**Kick-off: square skeleton wristwatch**

Our retail customers want a men's self-winding skeleton wristwatch with a square case: a dress watch whose works show from the front and through the back. It is worn all day, through hand-washing, rain and swimming. Plan for 20,000 a year.

**Fixed by others**
- The movement is contracted: self-winding and openworked, 5.55 mm high from the dial seat. Its body is 25.6 mm across, with a 26.0 mm flange 0.8 mm thick under the dial. The winding stem lies 2.2 mm behind the dial seat and has an S0.9 thread. The hand fittings are 1.5 and 0.9 mm at the centre, and 0.25 mm for a small seconds hand 7.2 mm below it.
- Owners change straps, so the case must take any standard 22 mm strap.
- The front of the case carries our dark blue range colour.

**Targets**
- Width no more than 48 mm including the crown; thickness no more than 14.5 mm, to pass under a cuff.
- Mass no more than 105 g with strap.
- Water resistance 5 bar.
- Survives a 1 m fall onto a wooden floor, in any attitude.
- Fits wrists from 165 to 205 mm.
- Strap and fastening hold a 50 N pull.
- Time can be read to the minute.
- A watchmaker can take the movement out and put it back without damaging the case.

**Our shop**
We are a general metalworking shop with a moulding corner and a leather bench. We have no vacuum coating and cannot cut watch gears or pivots. Fitting is done by hand at the bench, so nothing should depend on a fitter judging a height by eye.

Please come back with a layout, the reasoning behind it and an honest check against each target.

The designer's answer:

**What the brief asks of the structure**

- Water: 5 bar is 0.5 N/mm². Over about 960 mm² of front glass and gasket that is 480 N; over a 22.2 mm back glass it is 190 N.
- Fall: I take 1 m onto wood as 1000 g. Movement and dial weigh about 15 g, so they push with about 150 N.
- Strap: 50 N through bars, leather, tongue and buckle.

**1. A square dial has to go in from the front**

The dial is 30.4 x 32.0 mm and measures 38.6 mm across its rounded corners. Loading it through a round screwed back would need a back of about 43 mm once seal and rim are added, wider than the 42.2 mm case. So the works enter from the front and the bezel comes off. The back can then be small: an M31 x 0.5 thread and a 35.5 mm rim.

A snap-on bezel would be quicker to fit, but prising it off marks the case at every service. Eight M1.6 screws hold it instead. They stand outside the bezel's O-ring, with about 0.6 mm of steel between tapped hole and seal groove, so their holes need no seals.

**2. Thickness is a sum**

- Dial seat to underside of front glass: 3.3 mm
- Front glass: 1.8 mm
- Movement: 5.55 mm
- Air behind it: 1.15 mm
- Back glass: 1.2 mm

The total is 13.0 mm. The front glass spans about 29 mm, and as a supported plate sees about 0.3 x 0.5 x (29/1.8)² = 39 MPa. At 1.2 mm it would see 88 MPa, too much to trust to mineral glass, so the 0.6 mm is well spent. The back glass sees about 0.3 x 0.5 x (20.4/1.2)² = 43 MPa. The glass maker has still to state what either may bear.

**3. One spacer sets the height of the stem**

The pocket is 30.6 x 32.2 mm and the movement 26 mm round. A steel seat left in the case would add about 8 g, which nearly uses up the mass limit. A moulded acetal spacer fills the gap. It stands on the pocket's floor, and its step carries the movement's flange, so no fitter has to judge the height.

Two clamps of 0.5 mm spring steel (301) hook into a groove in the case and draw the movement down. An S1 screw at 0.012 N·m pulls 0.012/(0.2 x 0.001) = 60 N. The clamp's lever passes on about 18 N, so the pair gives about 36 N.

That is far less than the 150 N of a fall on the face. The bezel therefore has a pilot that reaches into the pocket and ends 0.2 mm above the dial frame. It stops the works, but not before the clamps yield: at 18 N they already see 18 x 3.3/(1.6 x 0.5²/6) = 890 MPa beside the screw hole, and even full-hard 301 yields at about 965 MPa.

**4. Five seals that no one adjusts**

- The O-rings at bezel and back have 0.8 mm cord in 0.6 mm of height: 25% squeeze, fixed when metal meets metal.
- The crown's ring has 0.5 mm cord in a 0.375 mm gap, also 25%. It stays inside the tube when the crown is pulled out 0.5 mm. A screw-down crown would have to be undone for every winding, and 5 bar does not call for one.
- Both glasses sit in hard TPU gaskets squeezed from 0.65 to 0.55 mm. Water presses the glass onto its ledge.

The bezel's ledge carries 480 N over about 110 mm, or 4.4 N/mm. Acting 1 mm out on a 0.9 mm section, that gives about 33 MPa, against a yield of about 205 MPa for annealed 316.

**5. An open dial in layers**

A single plate would have to be both blue and silver. Three thin brass stampings each take one finish:

- a blue openwork dial, 0.4 mm
- a nickel-plated frame, 0.3 mm
- a silvered overlay of four arms on one hidden rim, 0.4 mm

Six nickel silver dial screws are glued in. The four outer ones also line up the layers. Two brass feet with flat 1.1 mm heads are silver-soldered to the dial. The lap has 1.9 times the section of the 0.8 mm shank.

Sixty ticks are sunk in an ABS ring glued inside the bezel. It hides the overlay's rim and clears it by 0.5 mm, which coats, glue lines and scatter may largely use up. The minute hand's tip passes 0.4 mm inside the ring at 3 and 9 o'clock. The hands clear each other by 0.2 mm at the collars, and the glass clears the minute hand by 0.7 mm and the end of its arbor by 0.55 mm.

**6. A padded strap on standard bars**

The lug gap is 22.2 mm, with standard 1.8 mm spring bars. Each half has a 1 mm top ply folded round its bar, a 1 mm lining, and a filler under a 0.5 mm face. A flat two-ply strap would be simpler, but looks thin beside a 13 mm case. The strap narrows from 21.8 to 19.8 mm before the first hole, so it runs through a standard 20 mm buckle at all nine holes.

**Making**

| Pieces | Process | What it asks of the shape |
|---|---|---|
| Case middle, bezel (316) | forged, then machined | draft on formed faces, stock on seats |
| Case back, crown tube (316) | turned | thread run-out, lead-in chamfers |
| Bezel screws, dial screws, feet | cold headed | modest heads |
| Dial, frame, overlay, hour and minute hands, clamps | stamped | 0.2 mm corner radii on dial and overlay |
| Buckle, tongue (316) | blanked from strip, drilled | cross holes in line |
| Spacer, track ring, hard gaskets | moulded | gates off the working faces |
| Strap pieces, keepers | die-cut, hot-formed | one thickness per ply |

A case middle milled from solid would start as 42.2 x 49.2 x 8.8 mm of steel, 146 g, more than the whole watch may weigh. Forging leaves the pocket and seats, the gaps between the lugs and the holes to cut. Bezel and bezel screws go to an outside vacuum coater for the blue.

Bought: movement, glasses, O-rings, crown, seconds hand, clamp screws, spring bars, luminous resin, thread.

**Assembly**

1. Solder the feet to the bare dial and lacquer it. Glue on frame, overlay and dial screws.
2. Fit the dial to the movement; press on seconds, hour and minute hands.
3. Press the tube into the case and push the spacer to the floor.
4. Lower the works in from the front.
5. Fit crown and stem while the movement is loose, so the stem lines it up with the tube.
6. Tighten the clamps from behind once the crown turns and pulls freely.
7. Build up the bezel with gasket, glass, track ring and O-ring; screw it down.
8. Fit the rotor, then the back with its glass and seals.
9. Test rate and tightness.
10. Build the strap halves and spring them between the lugs.

**Check against the brief**

| Target | Verdict |
|---|---|
| Movement as contracted | Met on the sizes given; confirm the dial-foot and clamp-screw places with its maker before ordering tools |
| Works visible both sides | Met: through a 25.8 mm round opening in the dial, partly crossed by its rings and arms, and a 20.4 mm window behind |
| Standard 22 mm strap | Met: 22.2 mm gap |
| Blue front | Met, by an outside coater |
| Width 48 mm | Met: 43.4 mm with crown |
| Thickness 14.5 mm | Met: 13.0 mm |
| Mass 105 g | Estimated at 90 to 95 g; to be weighed |
| 5 bar | Not shown until the glasses' strength is known; then to be tested on the first article |
| Washing, rain, swimming | Open for the strap: leather swells and weakens with repeated soaking, so a waterproofed leather must be proved, or the buyer asked about rubber |
| 1 m fall | Missed on the face by the clamp sum: the clamps must flex further before they yield, and the pilot needs a smaller gap; then to be tested |
| Wrists 165 to 205 mm | To be tested on a 205 mm former: roughly 160 to 206 mm by the sum below |
| 50 N strap pull | To be tested, with the bought bars |
| Read to the minute | To be tested: there are sixty ticks, but they are the same blue as their ring, and the hand ends about 4.5 mm short of them at the corners; the ticks need a light filling, which isn't in the model yet |
| Movement removable | Met for the case, where bezel, back and clamps unscrew; the stem's release is to be confirmed with the movement's maker |
| No height judged by eye | Met: spacer, metal faces and arbor shoulders set the heights, and the hour hand is pressed flush with its pipe |
| 20,000 a year | To be proved on a pilot run |

Eight holes at 6 mm would give 42 mm of adjustment, enough for the range, but halves of about 70 and 115 mm would place it at roughly 160 to 200 mm, 5 mm short at the large end. The long half is therefore about 121 mm long and has a ninth hole 6 mm beyond the eighth, which brings the large end to roughly 200 + 6 = 206 mm. That is only about 1 mm to spare, so it is to be tried on a 205 mm former before the dies are ordered. Small wrists pay for it with a tail 6 mm longer.

Weak spots:

- A fall on the face shifts the works by up to 0.2 mm before the pilot stops them, which bends the clamps for good and may bend the stem.
- Only its gasket keeps each glass from being thrown outward in a fall. At 1000 g the front one pulls with about 40 N; if the gasket's measured grip is less, it needs a retaining lip. That glass also stands 0.1 mm above the bezel and lands first, so the bezel should rise past it.
- The hour and minute hands press on with 0.02 mm of interference, so their collars need gauging.
- A few webs beside the dial screws' holes are slightly narrower than the metal is thick; the holes must move if trial stampings tear there.
- The strap is one ply thicker where the linings lap the folded ends.

design.py (build123d, millimetres) builds the pieces and their assembly, and ends with product, the parts list, where each made piece names the folder of its shop programs. Its other words: bodies: what moves as one, the first standing still; joins: how the copies of a body hold; joints: a tree, each at 0 in the pose drawn; couples: gears, screws, belts and cables; followers: pushed along until they touch; order: each copy with the way it comes from, and how far; show: about six seconds of the product at work; stands: false if it is held, hung or bolted down; slack: loose by nature, but captive; pushed: stays until it is moved on; yearly: how many are made in a year; spec: the ratings, loads, sizes and flows of such a product; tolerances: datums, sizes and fits that matter, by piece. Part 1 of 2:

FILE: design.py
"""Square skeleton wristwatch. The head is drawn dial up: x to the crown, y to 12 o'clock, z = 0 under the bezel."""
from math import acos, asin, atan2, cos, degrees, dist, radians, sin, sqrt, tan

from build123d import *


# Dial opening, and the offsets from it of the bezel's ledge, the inside of its pilot, the pocket, the crystal's seat and the seal's rebate
OPEN_X, OPEN_Y, OPEN_R, OPEN_BOW = 13.7, 14.5, 4.6, 130
LEDGE, RECESS, POCKET, SEAT, REBATE, PLAY = 0.8, 1.1, 1.6, 2, 2.65, 0.05
# Octagons: half height, the two ends of a clipped corner, half width
BEZEL_EDGE = (20.1, (13.1, 19.9), (18.1, 15.7), 19.2)
BEZEL_FACE = (19.8, (13, 19.7), (17.8, 15.6), 18.5)
CASE_REAR = (18.8, (9, 18.3), (17.6, 9.5), 18.3)
# Bezel
BEZEL_H, BEVEL, CRYSTAL_Z, CRYSTAL_T, PILOT_H, TRACK_Z, LEAD_IN = 2.6, 30, 0.9, 1.8, 1.5, 0.3, 0.25
GASKET_T, GLAND, GASKET_H, WINDOW_GASKET_H = 0.65, 0.55, 1.3, 1  # squeezed 15%, each fills nine tenths of its gland
SCREWS = [(i * x, j * y) for x, y in ((12.2, 17.8), (16, 14.5)) for i in (1, -1) for j in (1, -1)]
HEAD_D, HEAD_H, HEAD_Z, HEAD_HOLE, SLOT_W, SLOT_H = 2.2, 1, 1.5, 2.4, 0.4, 0.4
SCREW_D, SCREW_P, SCREW_L, SCREW_HOLE, TAP_DRILL, TAP_DEPTH, DRILL_DEPTH = 1.6, 0.35, 4, 1.7, 1.25, 3.6, 4.4  # M1.6, at 0.06 N m
# Case middle and back
FLANK_X, WALL_Y, LUG_GAP, BAR_Y = 21.1, 19.1, 22.2, 22.9  # the lugs take a standard 22 mm strap
CASE_H, WAIST_Z, FLOOR_Z, DRAFT = 8.8, -4.6, -6, 0.09
BAR_Z, BAR_D, TIP_D, TIP_HOLE = -4.8, 1.8, 0.8, 0.9  # standard spring bar
BORE_D, THREAD_D, THREAD_P, THREAD_Z, SEAL_D, SEAL_H, CORD = 30.5, 31, 0.5, -5.95, 34.1, 0.6, 0.8  # M31 x 0.5
BACK_D, BACK_T, BACK_BORE, SPIGOT_H, RELIEF_D, RELIEF_W, SHOULDER_D, SHOULDER_H = 35.5, 1.5, 28.2, 2.7, 30.3, 0.9, 32, 0.35
WINDOW_D, WINDOW_T, SILL_D, SILL_Z, NOTCHES, NOTCH_R, NOTCH_D, NOTCH_H = 22.2, 1.2, 20.4, 0.3, 6, 17.5, 3, 0.7
# Crown and tube
CROWN_X, CROWN_D, CROWN_L, CAP_D, CAP_L, FLUTES, FLUTE_D, FLUTE_H = 19.6, 5.8, 2.2, 4.8, 0.5, 16, 1.5, 0.2
SPOT_X, SPOT_D, TUBE_D, TUBE_BORE, TUBE_L, COLLAR_D, COLLAR_L, TIGHT = 19, 6.2, 3.5, 2.5, 3.3, 4.3, 0.4, 0.03
PIPE_D, PIPE_L, GROOVE_D, GROOVE_W, GROOVE_AT, CROWN_CORD, PULL = 2.4, 4.2, 1.75, 0.7, 0.9, 0.5, 0.5
STEM_D, STEM_P, STEM_GRIP = 0.9, 0.225, 2.2  # standard tap 10 thread, S0.9 x 0.225; the stem is cut to length and screwed home
# Dial and hands
DIAL_Z, DIAL_T, FRAME_T, OVERLAY_T, OVERLAY_RIM, TRACK_T = -2.4, 0.4, 0.3, 0.4, 0.2, 1.1
FRAME_Z = DIAL_Z + DIAL_T
OVERLAY_Z = FRAME_Z + FRAME_T
PUNCH_R = DIAL_T / 2  # the corners of dial and overlay
FRAME_R, DIAL_R, TICK_W, HOUR_W, TICK_L, TICK_H = 14.1, 12.9, 0.25, 1.2, 0.7, 0.2
STUDS = [(3.5, 9.2, 75), (11.5, 9.5, 75), (-9.8, 11.5, 100), (-7, -13.4, 120), (5.6, -8.6, 125), (12.4, -6.5, 125)]  # x, y, turn of the slot
STUD_HEAD, STUD_H, STUD_SLOT = 1.5, 0.3, 0.15
STUD_D, STUD_L = 1, 1  # the four outer shanks dowel overlay, frame and dial together
FEET, FOOT_D, FOOT_L = [(-7.2, 9.7), (2, -12)], 0.8, 2
FOOT_HEAD_D, FOOT_HEAD_H, FOOT_RELIEF_D, FOOT_RELIEF_H = 1.1, 0.25, 1.3, 0.4  # the head lies under its pad, in the mouth of the movement's hole
HAND_T, PIPE_H, HOUR_Z, MINUTE_Z, SECOND_Z, SECOND_PIPE_D, SECOND_PIPE_H = 0.2, 0.3, -0.7, 0, -1.6, 0.45, 0.7
HOUR_PIPE, MINUTE_PIPE, SECOND_PIVOT = 1.5, 0.9, 0.25  # the movement's standard hand fittings
HOUR_HOLE, MINUTE_HOLE, SECOND_HOLE = HOUR_PIPE - 0.02, MINUTE_PIPE - 0.02, SECOND_PIVOT - 0.003  # press fits
HOUR_HAND = (9.3, 1.6, HOUR_HOLE, [(1.6, 3.6), (4, 7.8)])  # reach, width, hole, windows
MINUTE_HAND = (13.3, 1.4, MINUTE_HOLE, [(1.5, 6.8), (7.2, 11.8)])
HOUR_AT, MINUTE_AT, SECOND_AT, SECOND_L = -53, 60, 229, 3.3
# Movement: 11.5 lignes; 15 escape teeth at 12 turns a minute give 21,600 beats an hour
MOVEMENT_D, FITTING_D, FLANGE_H, MOVEMENT_H, WEB_Z, BRIDGE_T, PIVOT_R = 26, 25.6, 0.8, 5.55, -3.6, 0.7, 0.2
CENTRE, BARREL, FOURTH, BALANCE, PALLET, MINUTE_WHEEL = (0, 0), (1.2, 6.3), (0, -7.2), (-7, -3.6), (-5, -5.5), (2.2, -2.2)
THIRD, ESCAPE, ESCAPE_TEETH, ESCAPE_R, BALANCE_R, ROLLER_R = (2.3, -4), (-3.25, -7.7), 15, 2.43, 4.8, 0.65
MESHES = {  # the driver's place and teeth, the driven one's place and teeth
    "centre": (BARREL, 84, CENTRE, 12), "third": (CENTRE, 64, THIRD, 8), "fourth": (THIRD, 60, FOURTH, 8), "escape": (FOURTH, 72, ESCAPE, 6),
    "minute wheel": (CENTRE, 12, MINUTE_WHEEL, 36), "hour": (MINUTE_WHEEL, 10, CENTRE, 40)}
# Casing: two clamps, heel on the movement and toe in a groove of the case, draw the movement onto the spacer and that onto the pocket's floor
CLAMP_R, CLAMP_AT, CLAMP_T, CLAMP_W, HEEL, TOE, CLAMP_SCREW, CLAMP_SCREW_L = 12, (180, 348), 0.5, 2.8, 1.5, 4.4, 1, 2  # S1, at 0.012 N m
CLAMP_GROOVE_D, CLAMP_GROOVE_W = 33.4, 0.7  # it stays above the pocket's floor, which carries the spacer right up to the thread
CLAMP_Z, DRAW = THREAD_Z + CLAMP_GROOVE_W, 0.15  # the heel's seat lies DRAW short of the groove, so the screw always pulls
CLAMP_TILT = degrees(atan2(DRAW, OPEN_X + POCKET - CLAMP_R + HEEL))
SETTLE = 0.03  # the spacer is drawn as moulded, and gives this much under the clamps
STEP_H = DIAL_Z - FLANGE_H - FLOOR_Z + SETTLE  # the spacer's step alone sets the stem's height
RIB_R, RIBS, CRUSH, GATE_FLAT, CORE_D, CORE_H, CORE_AT = 0.5, ((7, 16), (14.5, 11)), 0.04, 0.4, 3.5, 2, (11.6, 12.1)
# Strap, along a path that starts on the spring bar; it narrows to the buckle's width TAPER_X behind the bar, well before the first hole
PLY, FACE_T, EYE_W, TAIL_W, TAPER_X, CLIMB, LEAD, LOOP_R = 1, 0.5, 21.8, 19.8, 32, 46, 12, 19
PAD_FROM, PAD_TO, PAD_RAMP, MARGIN, STITCH_FROM, STITCH_PITCH, THREAD_R = 0.5, 44, 7, 1.85, 3, 2.5, 0.22
FACE_L, SKIVE, FILLER_W, FILLER_FROM, FILLER_TURN = 46, 4, 10, 7, 72
FLAP_L, FLAP_RISE, FLAP_R, GLUE, TACK_AT, TACKS = 11.5, 30, 4, 0.05, (5.5, 9), 6  # one tack closes the eye, the other holds the lining's end
TO_BUCKLE, TAIL_TURN, TAIL_FROM, TAIL_L, HOLES, HOLE_IN_USE, HOLE_D, HOLE_PITCH = 12, 25, 29, 10, 9, 5, 2.5, 6
KEEPER_W, KEEPER_AT, KEEPER, RUNNING_KEEPER = 4.5, 9, (20.2, 5.8), (21.4, 6)  # the running one passes the pad with the tail in it
BUCKLE_W, BUCKLE_T, BUCKLE_BAR, BUCKLE_L, BUCKLE_TILT = 20.2, 2, 2.5, 10.5, 28  # standard 20 mm buckle
TONGUE_T, TONGUE_SLOT, TONGUE_EYE, TONGUE_HOLE = 1.5, 2, 4, 2.2
LOOP_Y = BAR_Y + LEAD * sin(radians(CLIMB)) - LOOP_R * cos(radians(CLIMB))
LAP = 2 * PLY + PLAY  # the long half lies on the short one
SKEW = degrees(asin(LAP / (2 * LOOP_Y)))
REAR = 2 * LOOP_Y * cos(radians(SKEW))
RAMP = (2 * PLY - GLUE - FLAP_R * (1 - cos(radians(FLAP_RISE)))) / sin(radians(FLAP_RISE))
THROAT = RAMP * cos(radians(FLAP_RISE)) + FLAP_R * sin(radians(FLAP_RISE))
# Runs: (length, 0) is straight, (radius, angle) turns toward the wrist, or away from it if both are negative
EYE = [(0, 180 + FLAP_RISE), (RAMP, 0), (-FLAP_R, -FLAP_RISE), (FLAP_L - THROAT - GLUE, 0)]  # round the bar, then glued flat under the ply and sewn across
SHORT = [(LEAD, 0), (LOOP_R, 90 + CLIMB + SKEW), (TO_BUCKLE, 0)]
LONG = [(LEAD, 0), (LOOP_R, 90 + CLIMB - SKEW), (REAR, 0), (LOOP_R + LAP, TAIL_TURN)]
# A lining laps each flap as far as the eye's throat, steps over the flap's end and meets the top ply MERGE degrees into the loop.
# Glued flat, holes on holes, the laps are up to 2.4 shorter than on the curve: 4.7 at least, with the second tack 2.2 inside the lining's end
JOG, JOG_R = PLY + GLUE, 2 * PLY
JOG_X, JOG_Z = LEAD - FLAP_L, LOOP_R - JOG + JOG_R  # from the centre of the step's first bend to the loop's
MERGE = degrees(acos((JOG_X * sin(radians(FLAP_RISE)) + JOG_Z * cos(radians(FLAP_RISE)) - JOG_R - PLY) / (LOOP_R - PLY))) - FLAP_RISE
JOG_L = JOG_X * cos(radians(FLAP_RISE)) - JOG_Z * sin(radians(FLAP_RISE)) + (LOOP_R - PLY) * sin(radians(FLAP_RISE + MERGE))
LINING_END = [(FLAP_L - THROAT, 0), (-JOG_R, -FLAP_RISE), (JOG_L, 0), (PLY, FLAP_RISE + MERGE)]
SHORT_LINING = LINING_END + [(LOOP_R, SHORT[1][1] - 2 * MERGE)] + LINING_END[::-1]
FILLER = [(LEAD - FILLER_FROM, 0), (LOOP_R, FILLER_TURN)]
START = Rot(0, -CLIMB, 0)
ABOVE, BELOW = (Align.CENTER, Align.CENTER, Align.MIN), (Align.CENTER, Align.CENTER, Align.MAX)


# ---- Outlines and plain features
def polar(radius, angle, centre=CENTRE):
    return centre[0] + radius * cos(radians(angle)), centre[1] + radius * sin(radians(angle))


def bearing(a, b):
    return degrees(atan2(b[1] - a[1], b[0] - a[0]))


def level(z):
    return Plane.XY.offset(z)


def disc(radius, centre=CENTRE, hole=0):
    return Pos(centre) * Face(Wire.make_circle(radius), [Wire.make_circle(hole)] if hole else [])


def strip(length, width, centre, angle=0):
    return Pos(centre) * Rot(0, 0, angle) * Face.make_rect(length, width)


def outline(*points, smooth=False):
    """A closed shape: (x, y) is reached by a line, (via x, via y, x, y) by an arc."""
    with BuildSketch() as sketch:
        with BuildLine():
            if smooth:
                Spline(*points, periodic=True)
            else:
                for a, b in zip(points, points[1:] + points[:1]):
                    ThreePointArc(a[-2:], b[:2], b[2:]) if len(b) == 4 else Line(a[-2:], b)
        make_face()
    face = sketch.face()
    return face if face.normal_at().Z > 0 else -face


def cushion(grow):
    """The dial opening, grown all round."""
    x, y, bow = OPEN_X + grow, OPEN_Y + grow, OPEN_BOW + grow
    corner = x - bow + sqrt(bow**2 - y**2)
    with BuildSketch() as sketch:
        add(outline((corner, -y), (x, 0, corner, y), (-corner, y), (-x, 0, -corner, -y)))
        fillet(sketch.vertices(), OPEN_R + grow)
    return sketch.sketch


def octagon(sizes, inset=0):
    top, (ax, ay), (bx, by), side = sizes
    top, side, ax, ay, bx, by = top - inset, side - inset, ax - 0.4 * inset, ay - inset, bx - inset, by - 0.4 * inset
    cx, cy = (ax + bx) / 2 + 0.15, (ay + by) / 2 + 0.15
    with BuildSketch() as sketch:
        add(outline((0, top, -ax, ay), (-cx, cy, -bx, by), (-side, 0, -bx, -by), (-cx, -cy, -ax, -ay),
                    (0, -top, ax, -ay), (cx, -cy, bx, -by), (side, 0, bx, by), (cx, cy, ax, ay)))
        fillet(sketch.vertices(), 1.5)
    return sketch.sketch


def round_corners():
    """Rounds every inside and outside corner of the sketch being drawn, so that no punch ends in a knife edge."""
    for amount in (PUNCH_R, -2 * PUNCH_R, PUNCH_R):
        offset(amount=amount)


def turned(*points):
    """A solid of revolution about z from (radius, z) points."""
    with BuildPart() as part:
        with BuildSketch(Plane.XZ):
            add(outline(*points))
        revolve(axis=Axis.Z)
    return part.part


def stack(*layers):
    """Layers (shape, top, bottom) extruded into one piece."""
    with BuildPart() as part:
        for shape, top, bottom in layers:
            with BuildSketch(level(bottom)):
                add(shape)
            extrude(amount=top - bottom)
    return part.part


def lead_in(face, inside=False):
    """Chamfers the outer or inner edge of an end face of the piece being built."""
    wire = face.inner_wires()[0] if inside else face.outer_wire()
    chamfer(wire.edges(), LEAD_IN * tan(radians(BEVEL)), LEAD_IN, reference=face)


def slotted(d, length, head_d, head_h, slot_w, slot_h):
    with BuildPart() as screw:
        Cylinder(head_d / 2, head_h, align=ABOVE)
        chamfer(screw.edges().sort_by(Axis.Z)[-1], head_d / 15)
        Cylinder(d / 2, length, align=BELOW)
        with Locations((0, 0, head_h)):
            Box(2 * head_d, slot_w, slot_h, align=BELOW, mode=Mode.SUBTRACT)
    return screw.part


# ---- Case
def lug():
    with BuildPart() as part:
        for z in (-CASE_H, WAIST_Z, 0):
            lean = DRAFT * abs(z - WAIST_Z)
            inner = LUG_GAP / 2 - 1.4 + lean  # stock for milling the gap
            with BuildSketch(level(z)):
                add(outline((inner, 17), (16.6 - lean, 17), (15.3 - lean, 21, 13.7 - lean, 24.1 - lean), (inner, 24.9 - lean)))
        loft(ruled=True)
        with BuildSketch(Plane.YZ):  # side view
            add(outline((17, -5.9), (21, -6.2, 25.2, -6.8), (25.2, -3.7), (22.2, -1.4, 17, -0.2)))
        extrude(amount=FLANK_X, mode=Mode.INTERSECT)
        fillet(part.edges().filter_by(lambda e: e.center().X > LUG_GAP / 2 and e.center().Y > 17.1 and abs(e.center().Z - WAIST_Z) > 1.2), 0.5)
    return part.part


def flank(*plan):
    with BuildPart() as part:
        for z, inset in ((-0.4, 2.2), (-2, 0.2), (WAIST_Z, 0), (-5.6, 0.1), (-6.8, 2.6)):
            with BuildSketch(level(z)):
                add(Pos(-inset, 0) * outline(*plan))
        loft(ruled=True)
    return part.part


def middle_blank(stock=0):
    """The outside of the middle as it is forged, with stock on both faces."""
    shoulder = [(FLANK_X - 0.5, 6.2), (FLANK_X, 7.3), (20.3, 11.2, 18.5, 14.1), (16, 14.1)]
    rows = [(z, BEZEL_EDGE, DRAFT * abs(z - WAIST_Z) - 0.1) for z in (stock, WAIST_Z, FLOOR_Z - 0.2)] + [(-CASE_H, CASE_REAR, 0)]
    with BuildPart() as body:
        for z, sizes, inset in rows + [(-CASE_H - stock, CASE_REAR, DRAFT * stock)] * bool(stock):
            with BuildSketch(level(z)):
                add(octagon(sizes, inset))
        loft(ruled=True)
        horn = lug()
        rail = flank((16, 0), (FLANK_X - 0.4, 0), *shoulder).mirror(Plane.YZ)
        guard = flank((16, 3.2), (19, 3.3), (20.3, 4.2), *shoulder)
        for half in (horn, horn.mirror(Plane.YZ), rail, guard):
            add([half, half.mirror(Plane.XZ)])
    return body.part


def make_middle():
    with BuildPart() as middle:
        add(middle_blank())
        with Locations((0, WALL_Y + 4), (0, -WALL_Y - 4)):  # between the lugs
            Box(LUG_GAP, 8, 2 * CASE_H, mode=Mode.SUBTRACT)
        for grow, z in ((POCKET, FLOOR_Z), (REBATE, -SEAL_H)):  # pocket for the works and seal rebate
            with BuildSketch():
                add(cushion(grow))
            extrude(amount=z, mode=Mode.SUBTRACT)
        for d, z in ((THREAD_D, THREAD_Z), (SEAL_D, SEAL_H - CASE_H)):  # for the back
            with Locations((0, 0, z)):
                Cylinder(d / 2, CASE_H, align=BELOW, mode=Mode.SUBTRACT)
        with Locations((0, 0, CLAMP_Z)):  # the thread's relief is the groove for the casing clamps
            Cylinder(CLAMP_GROOVE_D / 2, CLAMP_GROOVE_W, align=BELOW, mode=Mode.SUBTRACT)
        with Locations(*SCREWS):
            Hole(SCREW_D / 2, TAP_DEPTH)
            Hole(TAP_DRILL / 2, DRILL_DEPTH)
        for d, x in ((TUBE_D, 0), (SPOT_D, SPOT_X)):  # for the tube, and room for the crown
            with BuildSketch(Plane.YZ.offset(x)), Locations((0, WAIST_Z)):
                Circle(d / 2)
            extrude(amount=FLANK_X, mode=Mode.SUBTRACT)
        with BuildSketch(Plane.YZ), Locations((BAR_Y, BAR_Z), (-BAR_Y, BAR_Z)):  # bar holes, drilled from outside
            Circle(TIP_HOLE / 2)
        extrude(amount=FLANK_X, both=True, mode=Mode.SUBTRACT)
    return middle.part


def make_bezel():
    with BuildPart() as bezel:
        with BuildSketch(level(BEZEL_H)):
            add(octagon(BEZEL_FACE))
        extrude(amount=-BEZEL_H, taper=-BEVEL)
        with BuildSketch():
            add(octagon(BEZEL_EDGE))
        extrude(amount=BEZEL_H, mode=Mode.INTERSECT)
        add(stack((cushion(POCKET - PLAY), 0, -PILOT_H)))  # the pilot carries the seal and closes its gland; its end stops the dial in a fall
        lead_in(bezel.faces().sort_by(Axis.Z)[0])
        for grow, low, high in ((RECESS, -PILOT_H, TRACK_Z), (LEDGE, TRACK_Z, CRYSTAL_Z), (SEAT, CRYSTAL_Z, BEZEL_H)):
            with BuildSketch(level(low)):
                add(cushion(grow))
            extrude(amount=high - low, mode=Mode.SUBTRACT)
        lead_in(bezel.faces().sort_by(Axis.Z)[-1], inside=True)
        with Locations(level(BEZEL_H)), Locations(*SCREWS):
            CounterBoreHole(SCREW_HOLE / 2, HEAD_HOLE / 2, BEZEL_H - HEAD_Z)
    return bezel.part


def make_bezel_screw():
    return slotted(SCREW_D, SCREW_L, HEAD_D, HEAD_H, SLOT_W, SLOT_H)


def make_crystal():
    with BuildPart() as crystal:
        add(stack((cushion(SEAT - GLAND), CRYSTAL_T, 0)))
        chamfer(crystal.edges().group_by(Axis.Z)[-1], 0.25)
        chamfer(crystal.edges().group_by(Axis.Z)[0], 0.2)  # lead-in
    return crystal.part


def gasket(ring, height):  # before it is squeezed; it enters its seat with z = 0 first, and the glass enters it from above
    with BuildPart() as part:
        add(stack((ring, height, 0)))
        lead_in(part.faces().sort_by(Axis.Z)[0])
        lead_in(part.faces().sort_by(Axis.Z)[-1], inside=True)
    return part.part


def make_crystal_gasket():
    return gasket(cushion(SEAT + TIGHT) - cushion(SEAT + TIGHT - GASKET_T), GASKET_H)


def make_o_ring(path, cord):  # as it lies in its seat
    with BuildPart() as ring:
        with BuildSketch(Plane(path.wire() @ 0, z_dir=path.wire() % 0)):
            Circle(cord / 2)
        sweep(path=path.wire())
    return ring.part


def make_back():  # z = 0 is the face that seats
    seat, rim, thread, run_out = WINDOW_D / 2 + GLAND, BACK_D / 2, THREAD_D / 2, SHOULDER_H + RELIEF_W
    with BuildPart() as back:
        add(turned((seat, LEAD_IN - BACK_T), (seat + 0.15, -BACK_T), (rim - 0.7, -BACK_T), (rim, 0.7 - BACK_T), (rim, 0),
                   (SHOULDER_D / 2, 0), (SHOULDER_D / 2, SHOULDER_H), (RELIEF_D / 2, SHOULDER_H), (RELIEF_D / 2, run_out),  # the seal hugs this shoulder
                   (thread, run_out), (thread, SPIGOT_H - 0.3), (thread - 0.3, SPIGOT_H), (BACK_BORE / 2, SPIGOT_H), (BACK_BORE / 2, SILL_Z),
                   (SILL_D / 2, SILL_Z), (SILL_D / 2, WINDOW_T - BACK_T), (seat, WINDOW_T - BACK_T)))
        with Locations((0, 0, -BACK_T)), PolarLocations(NOTCH_R, NOTCHES):  # for the case wrench
            Cylinder(NOTCH_D / 2, NOTCH_H, align=ABOVE, mode=Mode.SUBTRACT)
    return back.part


def make_window():
    with BuildPart() as window:
        Cylinder(WINDOW_D / 2, WINDOW_T, align=ABOVE)
        chamfer(window.edges().filter_by(GeomType.CIRCLE), 0.2)
    return window.part


def make_window_gasket():
    outer = WINDOW_D / 2 + GLAND + TIGHT
    return gasket(disc(outer, hole=outer - GASKET_T), WINDOW_GASKET_H)


def make_tube():  # z = 0 under the collar
    r, bore = (TUBE_D + TIGHT) / 2, TUBE_BORE / 2
    return turned((bore, -TUBE_L), (r - 0.1, -TUBE_L), (r, 0.3 - TUBE_L), (r, 0), (COLLAR_D / 2, 0), (COLLAR_D / 2, COLLAR_L),
                  (bore + 0.15, COLLAR_L), (bore, COLLAR_L - 0.15))

def make_crown():  # a stock waterproof crown; z = 0 under the head
    r, pipe, groove, top = CROWN_D / 2, PIPE_D / 2, GROOVE_D / 2, CROWN_L + CAP_L
    with BuildPart() as crown:
        add(turned((0, -PIPE_L), (pipe - 0.15, -PIPE_L), (pipe, 0.15 - PIPE_L), (pipe, -GROOVE_AT - GROOVE_W), (groove, -GROOVE_AT - GROOVE_W),
                   (groove, -GROOVE_AT), (pipe, -GROOVE_AT), (pipe, 0), (r, 0), (r, CROWN_L - 0.3), (r - 0.3, CROWN_L), (CAP_D / 2, CROWN_L),
                   (CAP_D / 2, top - 0.2), (CAP_D / 2 - 0.2, top), (0, top)))
        with PolarLocations(r - FLUTE_H + FLUTE_D / 2, FLUTES):
            Cylinder(FLUTE_D / 2, CROWN_L, align=ABOVE, mode=Mode.SUBTRACT)
        with Locations((0, 0, -PIPE_L)):  # tapped for the stem
            Cylinder(STEM_D / 2, STEM_GRIP, align=ABOVE, mode=Mode.SUBTRACT)
    return crown.part


def clamp_room():  # each clamp goes in from behind and slides out into the groove
    return [strip(12, CLAMP_W + 0.2, polar(CLAMP_R + 3, a), a) for a in CLAMP_AT]


def make_spacer():  # z = 0 on the pocket's floor
    rim, line = DIAL_Z - FLOOR_Z, cushion(POCKET + CRUSH - RIB_R).wire()
    rib = turned((0, 0), (RIB_R - 0.2, 0), (RIB_R, 1), (RIB_R, STEP_H), (0, STEP_H))
    with BuildPart() as spacer:
        add(stack((cushion(POCKET - 2 * PLAY) - strip(2 * GATE_FLAT, 2 * WALL_Y, (-OPEN_X - POCKET, 0)), rim - 0.2, 0)))  # a flat keeps the gate's stub off the wall
        for x, y, _ in [line.closest_points(near)[0] for near in RIBS]:  # eight crush ribs take up its play in the pocket
            with GridLocations(2 * x, 2 * y, 2, 2):
                add(rib)
        with Locations((0, 0, rim)):  # the movement's flange sits on the step
            CounterBoreHole(FITTING_D / 2 + PLAY, MOVEMENT_D / 2 + PLAY, rim - STEP_H)
        with GridLocations(2 * CORE_AT[0], 2 * CORE_AT[1], 2, 2):  # cored corners
            Cylinder(CORE_D / 2, CORE_H, align=ABOVE, mode=Mode.SUBTRACT)
        with BuildSketch():
            add(clamp_room())
        extrude(amount=CLAMP_Z + 2 * DRAW - FLOOR_Z, mode=Mode.SUBTRACT)
        with BuildSketch(Plane.YZ):  # arch over the stem
            RectangleRounded(TUBE_D, 2 * (WAIST_Z - FLOOR_Z + 0.7), 0.5)
        extrude(amount=FLANK_X, mode=Mode.SUBTRACT)
    return spacer.part


def make_clamp():  # origin on its screw
    with BuildPart() as clamp:
        with BuildSketch():
            with Locations(((TOE - HEEL) / 2, 0)):
                RectangleRounded(TOE + HEEL, CLAMP_W, 0.5)
            Circle(CLAMP_SCREW / 2 + 0.1, mode=Mode.SUBTRACT)
        extrude(amount=CLAMP_T)
    return clamp.part


# ---- Dial
def stud_holes():
    return [disc(STUD_D / 2 + PLAY, stud[:2]) for stud in STUDS]


def make_dial():
    with BuildPart() as dial:
        with BuildSketch():
            add(cushion(POCKET - 2 * PLAY))
            Circle(DIAL_R, mode=Mode.SUBTRACT)
            add([disc(6.9, BARREL), disc(5.9, BALANCE), disc(3.2, FOURTH), disc(1.2, (-3.3, 1.3))])  # three rings
            add(outline((4.4, 0.2), (6.4, -1.4), (5, -3.7, 2.5, -5.4), (2.9, -6.2), (5.6, -4.3, 7.2, -1.6), (13.5, -1.6), (13.5, 1.2),
                        (7, 1.2), (6, 2)))  # name bar and its arm
            add(outline((-10.3, 7.9), (-9, 8.9), (-7, 9.1), (-6.4, 9.9, -6.3, 10.9), (-4.6, 11.8), (-4.3, 12.6), (-9, 11)))  # pads for the feet
            add(outline((0.1, -13.2), (1.4, -11.6), (2.1, -11.4, 2.7, -11.8), (3.6, -13.2)))
            add([disc(5.6, BARREL), disc(4.9, BALANCE), disc(2.1, FOURTH)], mode=Mode.SUBTRACT)
            spoke = outline((0, -0.4), (2.4, -0.4, 4.8, -1.9), (5.1, -0.7), (2.4, 0.5, 0, 0.5))
            with Locations(BARREL), PolarLocations(0.8, 3):
                add(spoke)
            add([strip(3.8, 1.2, polar(3.3, 223, BALANCE), 223), disc(1.4, BARREL), disc(2, BALANCE), disc(1.5)])  # hubs
            add([disc(0.85, BARREL), disc(1.25, BALANCE), disc(HOUR_PIPE / 2 + 0.2)], mode=Mode.SUBTRACT)
            round_corners()
            add(stud_holes(), mode=Mode.SUBTRACT)
        extrude(amount=DIAL_T)
    return dial.part


def make_dial_foot():  # its flat head laps the back of the dial
    return stack((disc(FOOT_D / 2), FOOT_L, 0), (disc(FOOT_HEAD_D / 2), FOOT_L, FOOT_L - FOOT_HEAD_H))


def make_dial_frame():
    return stack((cushion(POCKET - 2 * PLAY) - disc(FRAME_R) - stud_holes(), FRAME_T, 0))


def make_overlay():  # four arms on a rim that the track ring hides; it ends 0.3 inside the bezel's pilot
    with BuildPart() as overlay:
        with BuildSketch():
            add(cushion(LEDGE) - cushion(OVERLAY_RIM))
            add(outline((-4.2, 15.3), (-3.2, 13), (0.6, 11.7, 2.8, 8.4), (3.3, 8, 4, 8), (8, 8.8, 12, 7.7), (12.7, 7.4), (14.4, 8.1),
                        (10.6, 12.1, 6.3, 15.3), (2.2, 15.3), (2.2, 14.6), (7, 13, 10.3, 10.7), (10.1, 10.3), (7.7, 10.4, 5.2, 10),
                        (2.7, 11.6), (1.3, 13.1, -0.4, 14.2), (-0.7, 15.3)))  # upper right
            add(outline((-14.5, 3.1), (-13.2, 3.1), (-11.8, 4.4, -10.1, 5.2), (-9.8, 8.6, -8, 11.6), (-9.2, 13.1), (-11.4, 11.5, -14.5, 8))
                - outline((-13.6, 4.6), (-12.4, 5.4, -11.3, 5.9), (-11.3, 8.2, -10.5, 10.4), (-10.9, 10.5), (-12.4, 8.5, -13.5, 6.4)))  # upper left
            add(outline((-14.5, -8.1), (-12.4, -6.3), (-10.6, -7.2, -8.8, -7.7), (-7.8, -10.9, -5.2, -13.2), (-5.7, -15.3), (-6.8, -15.3), (-10.5, -12.9, -14.5, -9))
                - outline((-12.9, -8.4), (-12.1, -7.9), (-9.9, -8.7), (-9.3, -10.9, -7.9, -12.7), (-8.2, -13), (-10.6, -11, -12.7, -8.7)))  # lower left
            add(outline((-0.2, -15.3), (-0.2, -13.8), (3.2, -11.7, 4.5, -8.4), (4.7, -7.8, 5.3, -7.4), (9.8, -6.8, 14.5, -3.5), (14.5, -8.3), (10.8, -12.3, 6.5, -15.3))
                - outline((2.9, -14.2), (4.9, -12.1, 5.8, -9.9), (6.8, -9), (9.6, -8.5, 12.2, -7.6), (12.6, -7.7, 12.7, -8.2),
                          (9.4, -11.9, 4.8, -14.5), (3, -14.5)))  # lower right
            add(cushion(LEDGE), mode=Mode.INTERSECT)
            round_corners()
            add(stud_holes(), mode=Mode.SUBTRACT)
        extrude(amount=OVERLAY_T)
    return overlay.part


def make_dial_screw():
    return slotted(STUD_D, STUD_L, STUD_HEAD, STUD_H, SLOT_W, STUD_SLOT)


def make_track():  # it lies in the bezel's pilot, 0.5 over the overlay's rim: room for the dial's coats, the glue lines and the scatter of both mouldings
    with BuildPart() as track:
        add(stack((cushion(RECESS - 2 * PLAY) - cushion(0), TRACK_Z, TRACK_Z - TRACK_T)))
        with BuildSketch(level(TRACK_Z)):  # sixty ticks, wide at the hours
            add([strip(8, TICK_W if minute % 5 else HOUR_W, polar(16, 6 * minute), 6 * minute) for minute in range(60)])
            add(cushion(TICK_L), mode=Mode.INTERSECT)
        extrude(amount=-TICK_H, mode=Mode.SUBTRACT)
    return track.part


def hand_window(width, start, end):
    with BuildSketch() as sketch, Locations((0, (start + end) / 2)):
        RectangleRounded(width - 0.6, end - start, 0.1)
    return sketch.sketch


def make_hand(reach, width, hole, windows):  # points along y
    side = [(width / 2 - 0.35, -2.4), (width / 2, -2), (width / 2, reach - 1.3), (0.2, reach - 0.9), (0.2, reach - 0.2)]
    with BuildPart() as hand:
        with BuildSketch():
            add(outline(*side, (0, reach, -0.2, reach - 0.2), *[(-x, y) for x, y in side[-2::-1]]))
            Circle(hole / 2 + 0.8)
            add([disc(hole / 2), *[hand_window(width, *window) for window in windows]], mode=Mode.SUBTRACT)
        extrude(amount=HAND_T)
        add(stack((disc((hole + HAND_T) / 2, hole=hole / 2), 0, -PIPE_H)))  # drawn collar
    return hand.part


def make_lume(reach, width, hole, windows):  # fills a hand's outer window
    return stack((hand_window(width, *windows[-1]), HAND_T, 0))


def make_seconds_hand():  # a stock hand for the calibre
    with BuildPart() as hand:
        with BuildSketch():
            Circle(0.55)
            with Locations((0, SECOND_L / 2)):
                SlotOverall(SECOND_L, 0.3, rotation=90)
        extrude(amount=HAND_T)
        Cylinder(SECOND_PIPE_D / 2, SECOND_PIPE_H, align=BELOW)  # its pipe is pressed down to the arbor's shoulder
        Hole(SECOND_HOLE / 2)
    return hand.part


# ---- Movement: one bought unit. The train is drawn
def toothed(count, first, tooth):
    """A wheel from one tooth's points (radius, share of the pitch)."""
    return Face(Wire.make_polygon([polar(r, first + 360 * (k + share) / count) for k in range(count) for r, share in tooth]))


def teeth(count, module, first=0):
    r = module * count / 2
    side = [(r - 1.3 * module, -0.22), (r, -0.22), (r + 0.9 * module, -0.07)]
    return toothed(count, first, side + [(radius, -share) for radius, share in side[::-1]])


def gear(mesh, driven=False):
    """One of a pair; a tooth of the driver stands in a gap of the driven one."""
    a, m, b, n = MESHES[mesh]
    module = 2 * dist(a, b) / (m + n)
    return teeth(n, module, bearing(b, a) + 180 / n) if driven else teeth(m, module, bearing(a, b))


def crossings(radius, hub, count, spoke, first=0):
    """The openings between a wheel's spokes."""
    with BuildSketch() as sketch:
        add(disc(radius, hole=hub))
        with PolarLocations(radius / 2, count, first):
            Rectangle(radius + 0.2, spoke, mode=Mode.SUBTRACT)
    return sketch.sketch


def spiral(inner, outer, turns, thickness):
    with BuildSketch() as sketch:
        with BuildLine():
            a, b = [Spline(*[polar(inner + side + (outer - inner) * k / (12 * turns), 30 * k) for k in range(12 * turns + 1)]) for side in (0, thickness)]
            Line(a @ 0, b @ 0)
            Line(a @ 1, b @ 1)
        make_face()
    return sketch.sketch


def arbor(radius=0.3, top=-3.1):
    return (disc(PIVOT_R - 0.02), top, FLOOR_Z - 0.5), (disc(radius), WEB_Z - 0.03, FLOOR_Z + 0.03)


def make_main_plate():
    openings = [((-7.8, 7.3), (-6.9, 6.5), (-7.4, 5), (-7.7, 3.4), (-8.6, 2.8), (-9.6, 3.3), (-10.8, 2.9), (-11.2, 3.9), (-9.6, 4.6), (-9.3, 6), (-8.6, 6.6)),
                ((-7.2, -9.5), (-5.5, -10.7), (-4.5, -10.1), (-4, -8.8), (-5.5, -9.1)), ((8, 8.6), (9.2, 7.3), (8.9, 5.6), (8, 5.6)),
                ((-3.3, -9), (-4, -10.8), (-2.8, -11.8), (-1.6, -10.8), (-0.3, -11.6), (0.2, -10.4), (-1.6, -10)),
                ((3.3, -6.3), (4.4, -5.7), (4.9, -7.2), (4.2, -9.7), (2.7, -10.5), (2.3, -9.5))]
    holes = [(-6.5, 7.6, 1.3), (-5.4, 8.8, 1.2), (-4.2, 11, 1.1), (-6.3, 5.2, 1), (-CLAMP_R, 0, 0.8), (-10.4, 5.5, 1), (-4.7, -11.3, 0.8), (10.5, 4.5, 0.8),
             (*CENTRE, 0.7), (*BARREL, 0.9), (*PALLET, 1), (*BALANCE, 2), *[(*place, 2 * PIVOT_R) for place in (THIRD, FOURTH, ESCAPE)]]
    sunk = [(-9.1, 7.2, 1.3), (-5.4, 10.1, 1.2), (-6.5, 3.1, 1.6), (-9.4, 2.3, 1.2), (-11.1, 1.5, 2), (-1.4, -11.9, 1.2), (3.6, -11.2, 1.2), (-4.2, -2.8, 1)]
    with BuildPart() as plate:
        add(stack((disc(FITTING_D / 2), DIAL_Z, FLOOR_Z), (disc(MOVEMENT_D / 2), DIAL_Z, DIAL_Z - FLANGE_H)))
        with BuildSketch(level(WEB_Z)):  # room for the train
            add([disc(6, BARREL), disc(4.5), disc(3.8, THIRD), disc(3.3, FOURTH), disc(2.7, ESCAPE), disc(4.95, BALANCE)])
        extrude(amount=-3, mode=Mode.SUBTRACT)
        with BuildSketch(level(DIAL_Z)):  # recess for the motion work and the setting levers
            add([disc(2.9), disc(2.7, MINUTE_WHEEL), outline((2, -5), (6.4, -7.6), (11.4, -7.6), (13.2, -4), (13.2, 0.6), (10.8, 0.6), (10.8, 2.8), (6.4, 2.8), (2, 0))])
        extrude(amount=-0.7, mode=Mode.SUBTRACT)
        with BuildSketch(level(DIAL_Z)):  # skeleton openings
            add([Pos(BARREL) * crossings(4.7, 1.4, 3, 0.6, -5), Pos(FOURTH) * crossings(2.3, 0.8, 3, 0.5, 58), Pos(BALANCE) * crossings(4.85, 1.6, 1, 1, 223)])
            add([disc(2.7), disc(0.85, PALLET), disc(1, (-4.2, -2.8)), strip(6.4, 0.5, PALLET, -44), strip(5, 0.45, (-4.2, -2.7), 22)], mode=Mode.SUBTRACT)
            add([outline(*points, smooth=True) for points in openings] + [disc(d / 2, (x, y)) for x, y, d in holes])
        extrude(amount=-4, mode=Mode.SUBTRACT)
        for x, y, d in sunk:
            with Locations((x, y, DIAL_Z)):
                CounterBoreHole(d / 4, d / 2, 0.4)
        with Locations(level(DIAL_Z)), Locations(*FEET):
            CounterBoreHole((FOOT_D + PLAY) / 2, FOOT_RELIEF_D / 2, FOOT_RELIEF_H, FOOT_L + 0.2)
        with Locations(level(FLOOR_Z)), Locations(*[polar(CLAMP_R, a) for a in CLAMP_AT]):
            Cylinder(CLAMP_SCREW / 2, 2.8, align=ABOVE, mode=Mode.SUBTRACT)
        with BuildSketch(level(CLAMP_Z + DRAW)):  # seats of the casing clamps
            add(clamp_room())
        extrude(amount=-1, mode=Mode.SUBTRACT)
        with BuildSketch(Plane.YZ.offset(6)), Locations((0, WAIST_Z)):
            Circle(STEM_D / 2 + 0.03)
        extrude(amount=8, mode=Mode.SUBTRACT)
        cock = strip(5, 0.9, polar(2, 228, PALLET), 228) - disc(PIVOT_R, PALLET)
        add(stack((disc(0.18, MINUTE_WHEEL), DIAL_Z, -3.2), (cock, -4.12, -4.35)))  # post of the minute wheel, and the pallet cock
    return plate.part


def make_setting_work():
    with BuildPart() as work:
        with BuildSketch(level(-3.1)):
            add(outline((5.3, 0.4), (5.3, -5), (6.7, -7.3), (10.2, -7.3), (11.7, -4.9, 12.6, -1.5), (12.6, 0.4)))
            add([Pos(9.5, 1.1) * teeth(18, 0.12), Pos(7.4, 1.2) * teeth(14, 0.12)])
            add([outline((5.6, -1.9), (7.9, -1.9), (7.9, -4), (8.3, -4), (8.3, -2.6), (8.8, -2.6), (8.8, -1.2), (5.6, -1.2)), strip(2.8, 0.3, (10, -4.7)),
                 strip(0.3, 1.6, (8.8, -6)), disc(0.6, (9.9, -1.9)), disc(0.5, (6.5, -4.3)), disc(0.3, (8.8, -3.2))], mode=Mode.SUBTRACT)
        extrude(amount=0.4)
        with BuildSketch(level(-2.7)):  # the arm that keeps the minute wheel down
            add(outline((3.1, -1.2), (4.4, -0.1), (5.8, -0.6), (5.4, -1.4), (3.9, -2), (4.1, -3.2), (5.9, -4.4), (4.8, -4.9), (3.2, -4.2), (1.2, -3.9),
                        (0.3, -3.3), (1.6, -3.1), (3, -3), smooth=True))
        extrude(amount=0.2)
        for x, y, turn in ((11.5, -2.5, 20), (10.2, -5.9, 130), (7.9, -6.3, 70)):
            add(Pos(x, y, -2.7) * Rot(0, 0, turn) * slotted(0.7, 0.3, 1.2, 0.25, 0.2, 0.15))
    return work.part


def make_bridge():
    rear = DIAL_Z - MOVEMENT_H
    with BuildPart() as bridge:
        with BuildSketch(level(FLOOR_Z)):
            Circle(FITTING_D / 2)
            add([Pos(BALANCE) * crossings(4.4, 1.7, 3, 0.8, 110), Pos(BARREL) * crossings(4.6, 2.4, 5, 0.8), disc(0.45, BARREL),
                 *clamp_room(), *[disc(PIVOT_R, p) for p in (CENTRE, THIRD, FOURTH, ESCAPE, BALANCE)]], mode=Mode.SUBTRACT)
        extrude(amount=-BRIDGE_T)
        add(stack((disc(1.5), FLOOR_Z - BRIDGE_T, rear), (disc(2), rear + 0.17, rear)))  # the rotor's bearing and its screw
    return bridge.part


def make_rotor():
    weight = (disc(12.7, hole=2) - crossings(9.5, 3.5, 6, 1.6)) & strip(30, 15, (0, -7.5))
    return stack(*[(shape, FLOOR_Z - BRIDGE_T - 0.35, DIAL_Z - MOVEMENT_H + 0.2) for shape in (weight, disc(2.8, hole=1.53))])


def make_barrel():
    return stack((gear("centre") - disc(5), -4.3, -4.7), (disc(5.3, hole=5), -4.3, FLOOR_Z + 0.1), (disc(5.3) - crossings(3.7, 1.3, 8, 0.45), -4.25, -4.45),
                 (disc(5.3), FLOOR_Z + 0.25, FLOOR_Z + 0.1), (disc(0.42), DIAL_Z, FLOOR_Z - BRIDGE_T), (disc(1.1), WEB_Z - 0.03, FLOOR_Z + 0.03))


def make_mainspring():
    return stack((spiral(1.1, 4.9, 8, 0.1), -4.55, FLOOR_Z + 0.3))


def make_centre_wheel():
    return stack(*arbor(0.45), (disc(0.32), -0.8, WEB_Z - 0.1), (gear("third") - crossings(3.5, 0.9, 4, 0.45, 20), -3.8, -3.95), (gear("centre", True), -3.95, -4.9))


def make_third_wheel():
    return stack(*arbor(), (gear("third", True), -3.7, -4.3), (gear("fourth") - crossings(2.9, 0.8, 5, 0.4), -4.3, -4.45))


def make_fourth_wheel():
    return stack(*arbor(top=SECOND_Z - SECOND_PIPE_H), (disc(SECOND_PIVOT / 2), SECOND_Z + HAND_T, DIAL_Z), (gear("fourth", True), -4.15, -4.9),
                 (gear("escape") - crossings(2.5, 0.7, 5, 0.45, 30), -4.9, -5.05))


def make_escape_wheel():
    wheel = toothed(ESCAPE_TEETH, bearing(ESCAPE, PALLET) + 2.5, ((1.8, -0.6), (ESCAPE_R, -0.1), (ESCAPE_R, 0), (1.8, -0.15)))
    return stack(*arbor(0.2), (wheel - crossings(1.45, 0.5, 4, 0.25), -3.8, -3.95), (gear("escape", True), -4.6, -5.3))


def make_pallet_fork():
    line = bearing(ESCAPE, PALLET)
    stone = ((0.7, -3.2), (-0.04, -3.2), (-0.13, 3.2), (0.7, 3.2))  # locking face, then impulse face
    stones = [outline(*[polar(ESCAPE_R + out, line + side + turn, ESCAPE) for out, turn in stone]) for side in (30, -30)]
    anchor = outline(*[polar(r, line + turn, ESCAPE) for r, turn in ((2.85, -33), (2.7, 0), (2.85, 33), (3.25, 33), (3.1, 0), (3.25, -33))])
    half = [(0, 0.15), (1.5, 0.12), (1.75, 0.4), (2.2, 0.42), (2.2, 0.15), (1.85, 0.15)]
    lever = Pos(PALLET) * Rot(0, 0, bearing(PALLET, BALANCE)) * outline(*half, *[(x, -y) for x, y in half[::-1]])
    return stack(*[(shape, -3.68, -4.07) for shape in (anchor, lever, *stones)], (disc(PIVOT_R - 0.02, PALLET), -2.7, -4.35))


def make_balance():
    pin = disc(0.13, polar(ROLLER_R, bearing(BALANCE, PALLET)))
    return stack(*arbor(0.25, -2.7), (disc(BALANCE_R) - crossings(BALANCE_R - 0.55, 0.9, 3, 0.6, 65), -4.4, -4.8), (disc(0.85), -4.2, -4.4), (pin, -3.75, -4.2))


def make_hairspring():  # from its collet to a stud on the bridge
    return stack((spiral(0.5, 2.6, 7, 0.05), -5.3, -5.5), (disc(0.55, hole=0.25), -5.2, -5.6), (disc(0.15, (2.7, 0)), -5.3, FLOOR_Z))


def make_shock_setting():
    return stack((disc(1, hole=0.5), DIAL_Z, WEB_Z))


def make_jewel():
    return stack((disc(0.5), DIAL_Z - 0.1, -2.67), (disc(0.5, hole=PIVOT_R), -2.67, WEB_Z))


def make_cannon_pinion():
    return stack((gear("minute wheel") - disc(0.32), -2.7, -3.07), (disc(0.55, hole=0.32), -0.7, -2.7), (disc(0.55), MINUTE_Z - PIPE_H, -0.7),
                 (disc(MINUTE_PIPE / 2), MINUTE_Z + 0.35, MINUTE_Z - PIPE_H))


def make_minute_wheel():
    return stack((gear("minute wheel", True) - disc(0.2), -2.82, -2.98), (gear("hour") - disc(0.2), DIAL_Z - 0.02, -2.82))


def make_hour_wheel():
    return stack((gear("hour", True) - disc(0.58), -2.53, -2.68), (disc(HOUR_PIPE / 2, hole=0.58), HOUR_Z + HAND_T, -2.53))


def make_stem():  # along z
    return stack((disc(STEM_D / 2), CROWN_X - PIPE_L + STEM_GRIP, 6))


# ---- Strap: origin on the spring bar, x away from the dial, y across
def advance(pose, size, angle):
    return pose * (Pos(0, 0, -size) * Rot(0, angle, 0) * Pos(0, 0, size) if angle else Pos(size, 0, 0))


def run_length(runs, height=0):
    return sum(radians(angle) * (size + height) if angle else size for size, angle in runs)


def station(runs, s, height=0, pose=START):
    """The place on the path that lies s along a line at this height over it: x ahead, z outward."""
    for size, angle in runs:
        if s <= (length := run_length([(size, angle)], height)):
            return advance(pose, size, angle * s / length) if angle else advance(pose, s, 0)
        pose, s = advance(pose, size, angle), s - length
    return advance(pose, s, 0)


def half_width(x):
    return (EYE_W - (EYE_W - TAIL_W) * min(max(x / TAPER_X, 0), 1)) / 2

def ply(runs, low, pose, width=EYE_W):
    """A band that follows the runs from pose, low above the path, cut to the strap's taper."""
    side = [(x, half_width(x)) for x in (-5, 0, TAPER_X, 60)]
    with BuildPart() as part:
        for size, angle in runs:
            section = pose * Plane.YZ.location * strip(width, PLY, (0, low + PLY / 2))
            if angle:
                revolve(section, Axis((pose * Pos(0, 0, -size)).position, (0, 1, 0)), angle)
            else:
                extrude(section, size)
            pose = advance(pose, size, angle)
        with BuildSketch():
            add(outline(*side, *[(x, -y) for x, y in side[::-1]]))
        extrude(amount=80, both=True, mode=Mode.INTERSECT)
    return part.part


EYE_AT = START * station(EYE[::-1], run_length(EYE, PLY), PLY, Location()).inverse()
LINING_AT, BUCKLE_AT = station(SHORT, THROAT) * Pos(0, 0, -JOG), station(SHORT, run_length(SHORT))
TAIL = outline((0, -TAIL_W / 2), (6, -7.2, TAIL_L, -1.5), (TAIL_L, 1.5), (6, 7.2, 0, TAIL_W / 2))
# Holes and tip of the long half, in the flat, from the hole in use: both plies have this one pattern, as they are glued flat and punched together
HOLE_AT = [HOLE_PITCH * (k - HOLE_IN_USE) for k in range(HOLES)]
LONG_PLY, LONG_LINING = (EYE[::-1] + LONG, PLY, EYE_AT), (LINING_END + [(LOOP_R, LONG[1][1] - MERGE)] + LONG[2:], 0, LINING_AT)


def hole_in_use(runs, low):
    return run_length(runs[:-1], low + PLY / 2) - TO_BUCKLE - 0.2


def to_tip(runs, low):
    return runs + [(hole_in_use(runs, low) + TAIL_FROM - run_length(runs, low + PLY / 2), 0)]


def long_ply(runs, low, pose):  # holes and tip
    *holes, tip = [station(runs, hole_in_use(runs, low) + s, low + PLY / 2, pose) for s in (*HOLE_AT, TAIL_FROM)]
    with BuildPart() as part:
        add(ply(to_tip(runs, low), low, pose))
        with BuildSketch(Plane(tip * Pos(0, 0, low))):
            add(TAIL)
        extrude(amount=PLY)
        with Locations(*holes):
            Cylinder(HOLE_D / 2, 5, mode=Mode.SUBTRACT)
    return part.part


def make_short_strap():
    reach = TONGUE_EYE / 2
    with BuildPart() as strap:
        add(ply(EYE[::-1] + SHORT + EYE, PLY, EYE_AT))
        add(ply([(reach, 0), EYE[0], (reach, 0)], PLY, BUCKLE_AT * Pos(-reach, 0, 0), TONGUE_SLOT), mode=Mode.SUBTRACT)  # slot for the tongue
    return strap.part


def make_long_strap():
    return long_ply(*LONG_PLY)


def make_short_lining():  # it laps both flaps
    return ply(SHORT_LINING, 0, LINING_AT)


def make_long_lining():
    return long_ply(*LONG_LINING)


def make_filler():
    return ply(FILLER, 2 * PLY, station(SHORT, FILLER_FROM), FILLER_W)


def face_thickness(s):
    return FACE_T * min(max(min(s, FACE_L - s) / SKIVE, 0.1), 1)


def padded(heights, past=0):
    """A skin over the strap, raised over the filler between the seams; heights gives its two faces at each place."""
    with BuildPart() as skin:
        for s in range(-2 * bool(past), FACE_L + 2 * bool(past) + 1, 2):
            place, t = station(SHORT, s), min(max(min(s - PAD_FROM, PAD_TO - s) / PAD_RAMP, 0), 1)
            edge, rise = half_width((place * Pos(0, 0, 2 * PLY)).position.X), PLY * t * t * (3 - 2 * t)
            half = [(edge + past, 0), (edge - 1, 0), *[(share * (edge - MARGIN), h) for share, h in ((1, 0), (0.9, 0.25), (0.77, 0.7), (0.6, 1), (0.3, 1.15))]]
            crown = half + [(0, 1.2)] + [(-y, h) for y, h in half[::-1]]
            with BuildSketch(Plane(place * Plane.YZ.location)):
                with BuildLine():
                    lower, upper = [Spline(*[(y, 2 * PLY + base + rise * h) for y, h in crown]) for base in heights(s)]
                    Line(lower @ 0, upper @ 0)
                    Line(lower @ 1, upper @ 1)
                make_face()
        loft()
    return skin.part


def make_strap_face():
    return padded(lambda s: (0, face_thickness(s)))


def make_seam(runs, lining, *tacks):  # edge seams, and two tacks across each flap; the thread inside the leather is left out
    end, places = run_length(runs), []
    for s in [STITCH_FROM + STITCH_PITCH * k for k in range(int((end - STITCH_FROM) / STITCH_PITCH))]:
        y = half_width(station(runs, s).position.X) - MARGIN
        outside = station(runs, s) * Pos(0, 0, 2 * PLY + face_thickness(s) * (s < FACE_L))
        inside = station(lining, s - THROAT, 0, LINING_AT) * Pos(0, 0, THREAD_R / 2)
        places += [place * Pos(0, side * y, 0) * Rot(90, 80, 0) for side in (1, -1) for place in [outside] + [inside] * (s > THROAT)]
    places += [station(runs, s) * Pos(0, STITCH_PITCH * (k - (TACKS - 1) / 2), z) * Rot(90, 0, 0) for s in tacks for k in range(TACKS) for z in (2 * PLY, THREAD_R / 2 - JOG)]
    with BuildPart() as thread, Locations(*places):
        Cylinder(THREAD_R, STITCH_PITCH - 0.3)
    return thread.part


def keeper_hole(opening):
    return RectangleRounded(*opening, 0.6)


def make_keeper(opening):
    return stack((offset(keeper_hole(opening), PLY) - keeper_hole(opening), KEEPER_W, 0))


def make_buckle():  # origin on its bar
    with BuildPart() as buckle:
        with BuildSketch() as frame:
            with Locations((-1.6, 0)):
                Rectangle(BUCKLE_L + BUCKLE_BAR + 1.6, BUCKLE_W + 2 * BUCKLE_BAR, align=(Align.MIN, Align.CENTER))
            fillet(frame.vertices().group_by(Axis.X)[-1], 3.5)
            RectangleRounded(2 * BUCKLE_L, BUCKLE_W, 1, mode=Mode.SUBTRACT)
            fillet(frame.vertices().group_by(Axis.X)[0], 1)
        extrude(amount=BUCKLE_T / 2, both=True)
        Cylinder(TIP_HOLE / 2, 2 * BUCKLE_W, rotation=(90, 0, 0), mode=Mode.SUBTRACT)
    return buckle.part


def make_tongue():  # origin on the bar, x along the buckle; the knee is deep enough for a strap pull of 50 N
    rest = BUCKLE_T / 2
    with BuildPart() as tongue:
        with BuildSketch():
            add(outline((1.5, 0.3), (2.9, 2.6), (3.5, 3, 4.3, 2.9), (BUCKLE_L, rest), (12.3, rest), (12.8, 1.6, 12.3, 2.2), (4.6, 5), (2.6, 5.1, 1.1, 3.9), (-0.4, 1.4)))
            Circle(TONGUE_EYE / 2)
            Circle(TONGUE_HOLE / 2, mode=Mode.SUBTRACT)
        extrude(amount=TONGUE_T)
    return tongue.part


def make_spring_bar(gap):
    with BuildPart() as bar:
        Cylinder(BAR_D / 2, gap - 0.1, rotation=(90, 0, 0))
        Cylinder(TIP_D / 2, gap + 2.2, rotation=(90, 0, 0))
    return bar.part


HEIGHT = LOOP_Y + LOOP_R + 3.2 * PLY + FACE_T
HEAD = Pos(0, 0, HEIGHT) * Rot(90, 0, 0)
STEM = HEAD * Pos(0, 0, WAIST_Z) * Rot(0, 90, 0)
HOURS, MINUTES = HEAD * Pos(0, 0, HOUR_Z) * Rot(0, 0, -HOUR_AT), HEAD * Pos(0, 0, MINUTE_Z) * Rot(0, 0, -MINUTE_AT)
CLAMPS = [HEAD * Rot(0, 0, a) * Pos(CLAMP_R, 0, CLAMP_Z + DRAW - HEEL * tan(radians(CLAMP_TILT)) - CLAMP_T) for a in CLAMP_AT]
TOP = Pos(0, -BAR_Z, HEIGHT + BAR_Y) * Rot(0, 0, 90)
BOTTOM = Pos(0, -BAR_Z, HEIGHT - BAR_Y) * Rot(0, 180, 0) * Rot(0, 0, 90)
KEEPERS = TOP * BUCKLE_AT * Pos(-KEEPER_AT - KEEPER_W / 2, 0, KEEPER[1] / 2 - JOG) * Plane.YZ.location
BUCKLE = TOP * BUCKLE_AT * Rot(0, -BUCKLE_TILT, 0)

if __name__ == "__main__":
    bezel_screw, dial_screw, foot, clamp, jewel = make_bezel_screw(), make_dial_screw(), make_dial_foot(), make_clamp(), make_jewel()
    clamp_screw, bar = slotted(CLAMP_SCREW, CLAMP_SCREW_L, 1.8, 0.5, 0.25, 0.25), make_spring_bar(LUG_GAP)
    face, filler = make_strap_face(), make_filler()
    assembly = Compound(children=[
        HEAD * make_middle(),  # Case middle-1
        HEAD * make_bezel(),  # Bezel-1
        *[HEAD * Pos(x, y, HEAD_Z) * Rot(0, 0, 65) * bezel_screw for x, y in SCREWS],  # Bezel screw
        HEAD * Pos(0, 0, CRYSTAL_Z) * make_crystal(),  # Crystal-1
        HEAD * Pos(0, 0, CRYSTAL_Z) * make_crystal_gasket(),  # Crystal gasket-1
        HEAD * Pos(0, 0, -SEAL_H / 2) * make_o_ring(cushion(POCKET - PLAY + CORD / 2), CORD),  # Bezel seal-1
        HEAD * Pos(0, 0, -CASE_H) * make_back(),  # Case back-1
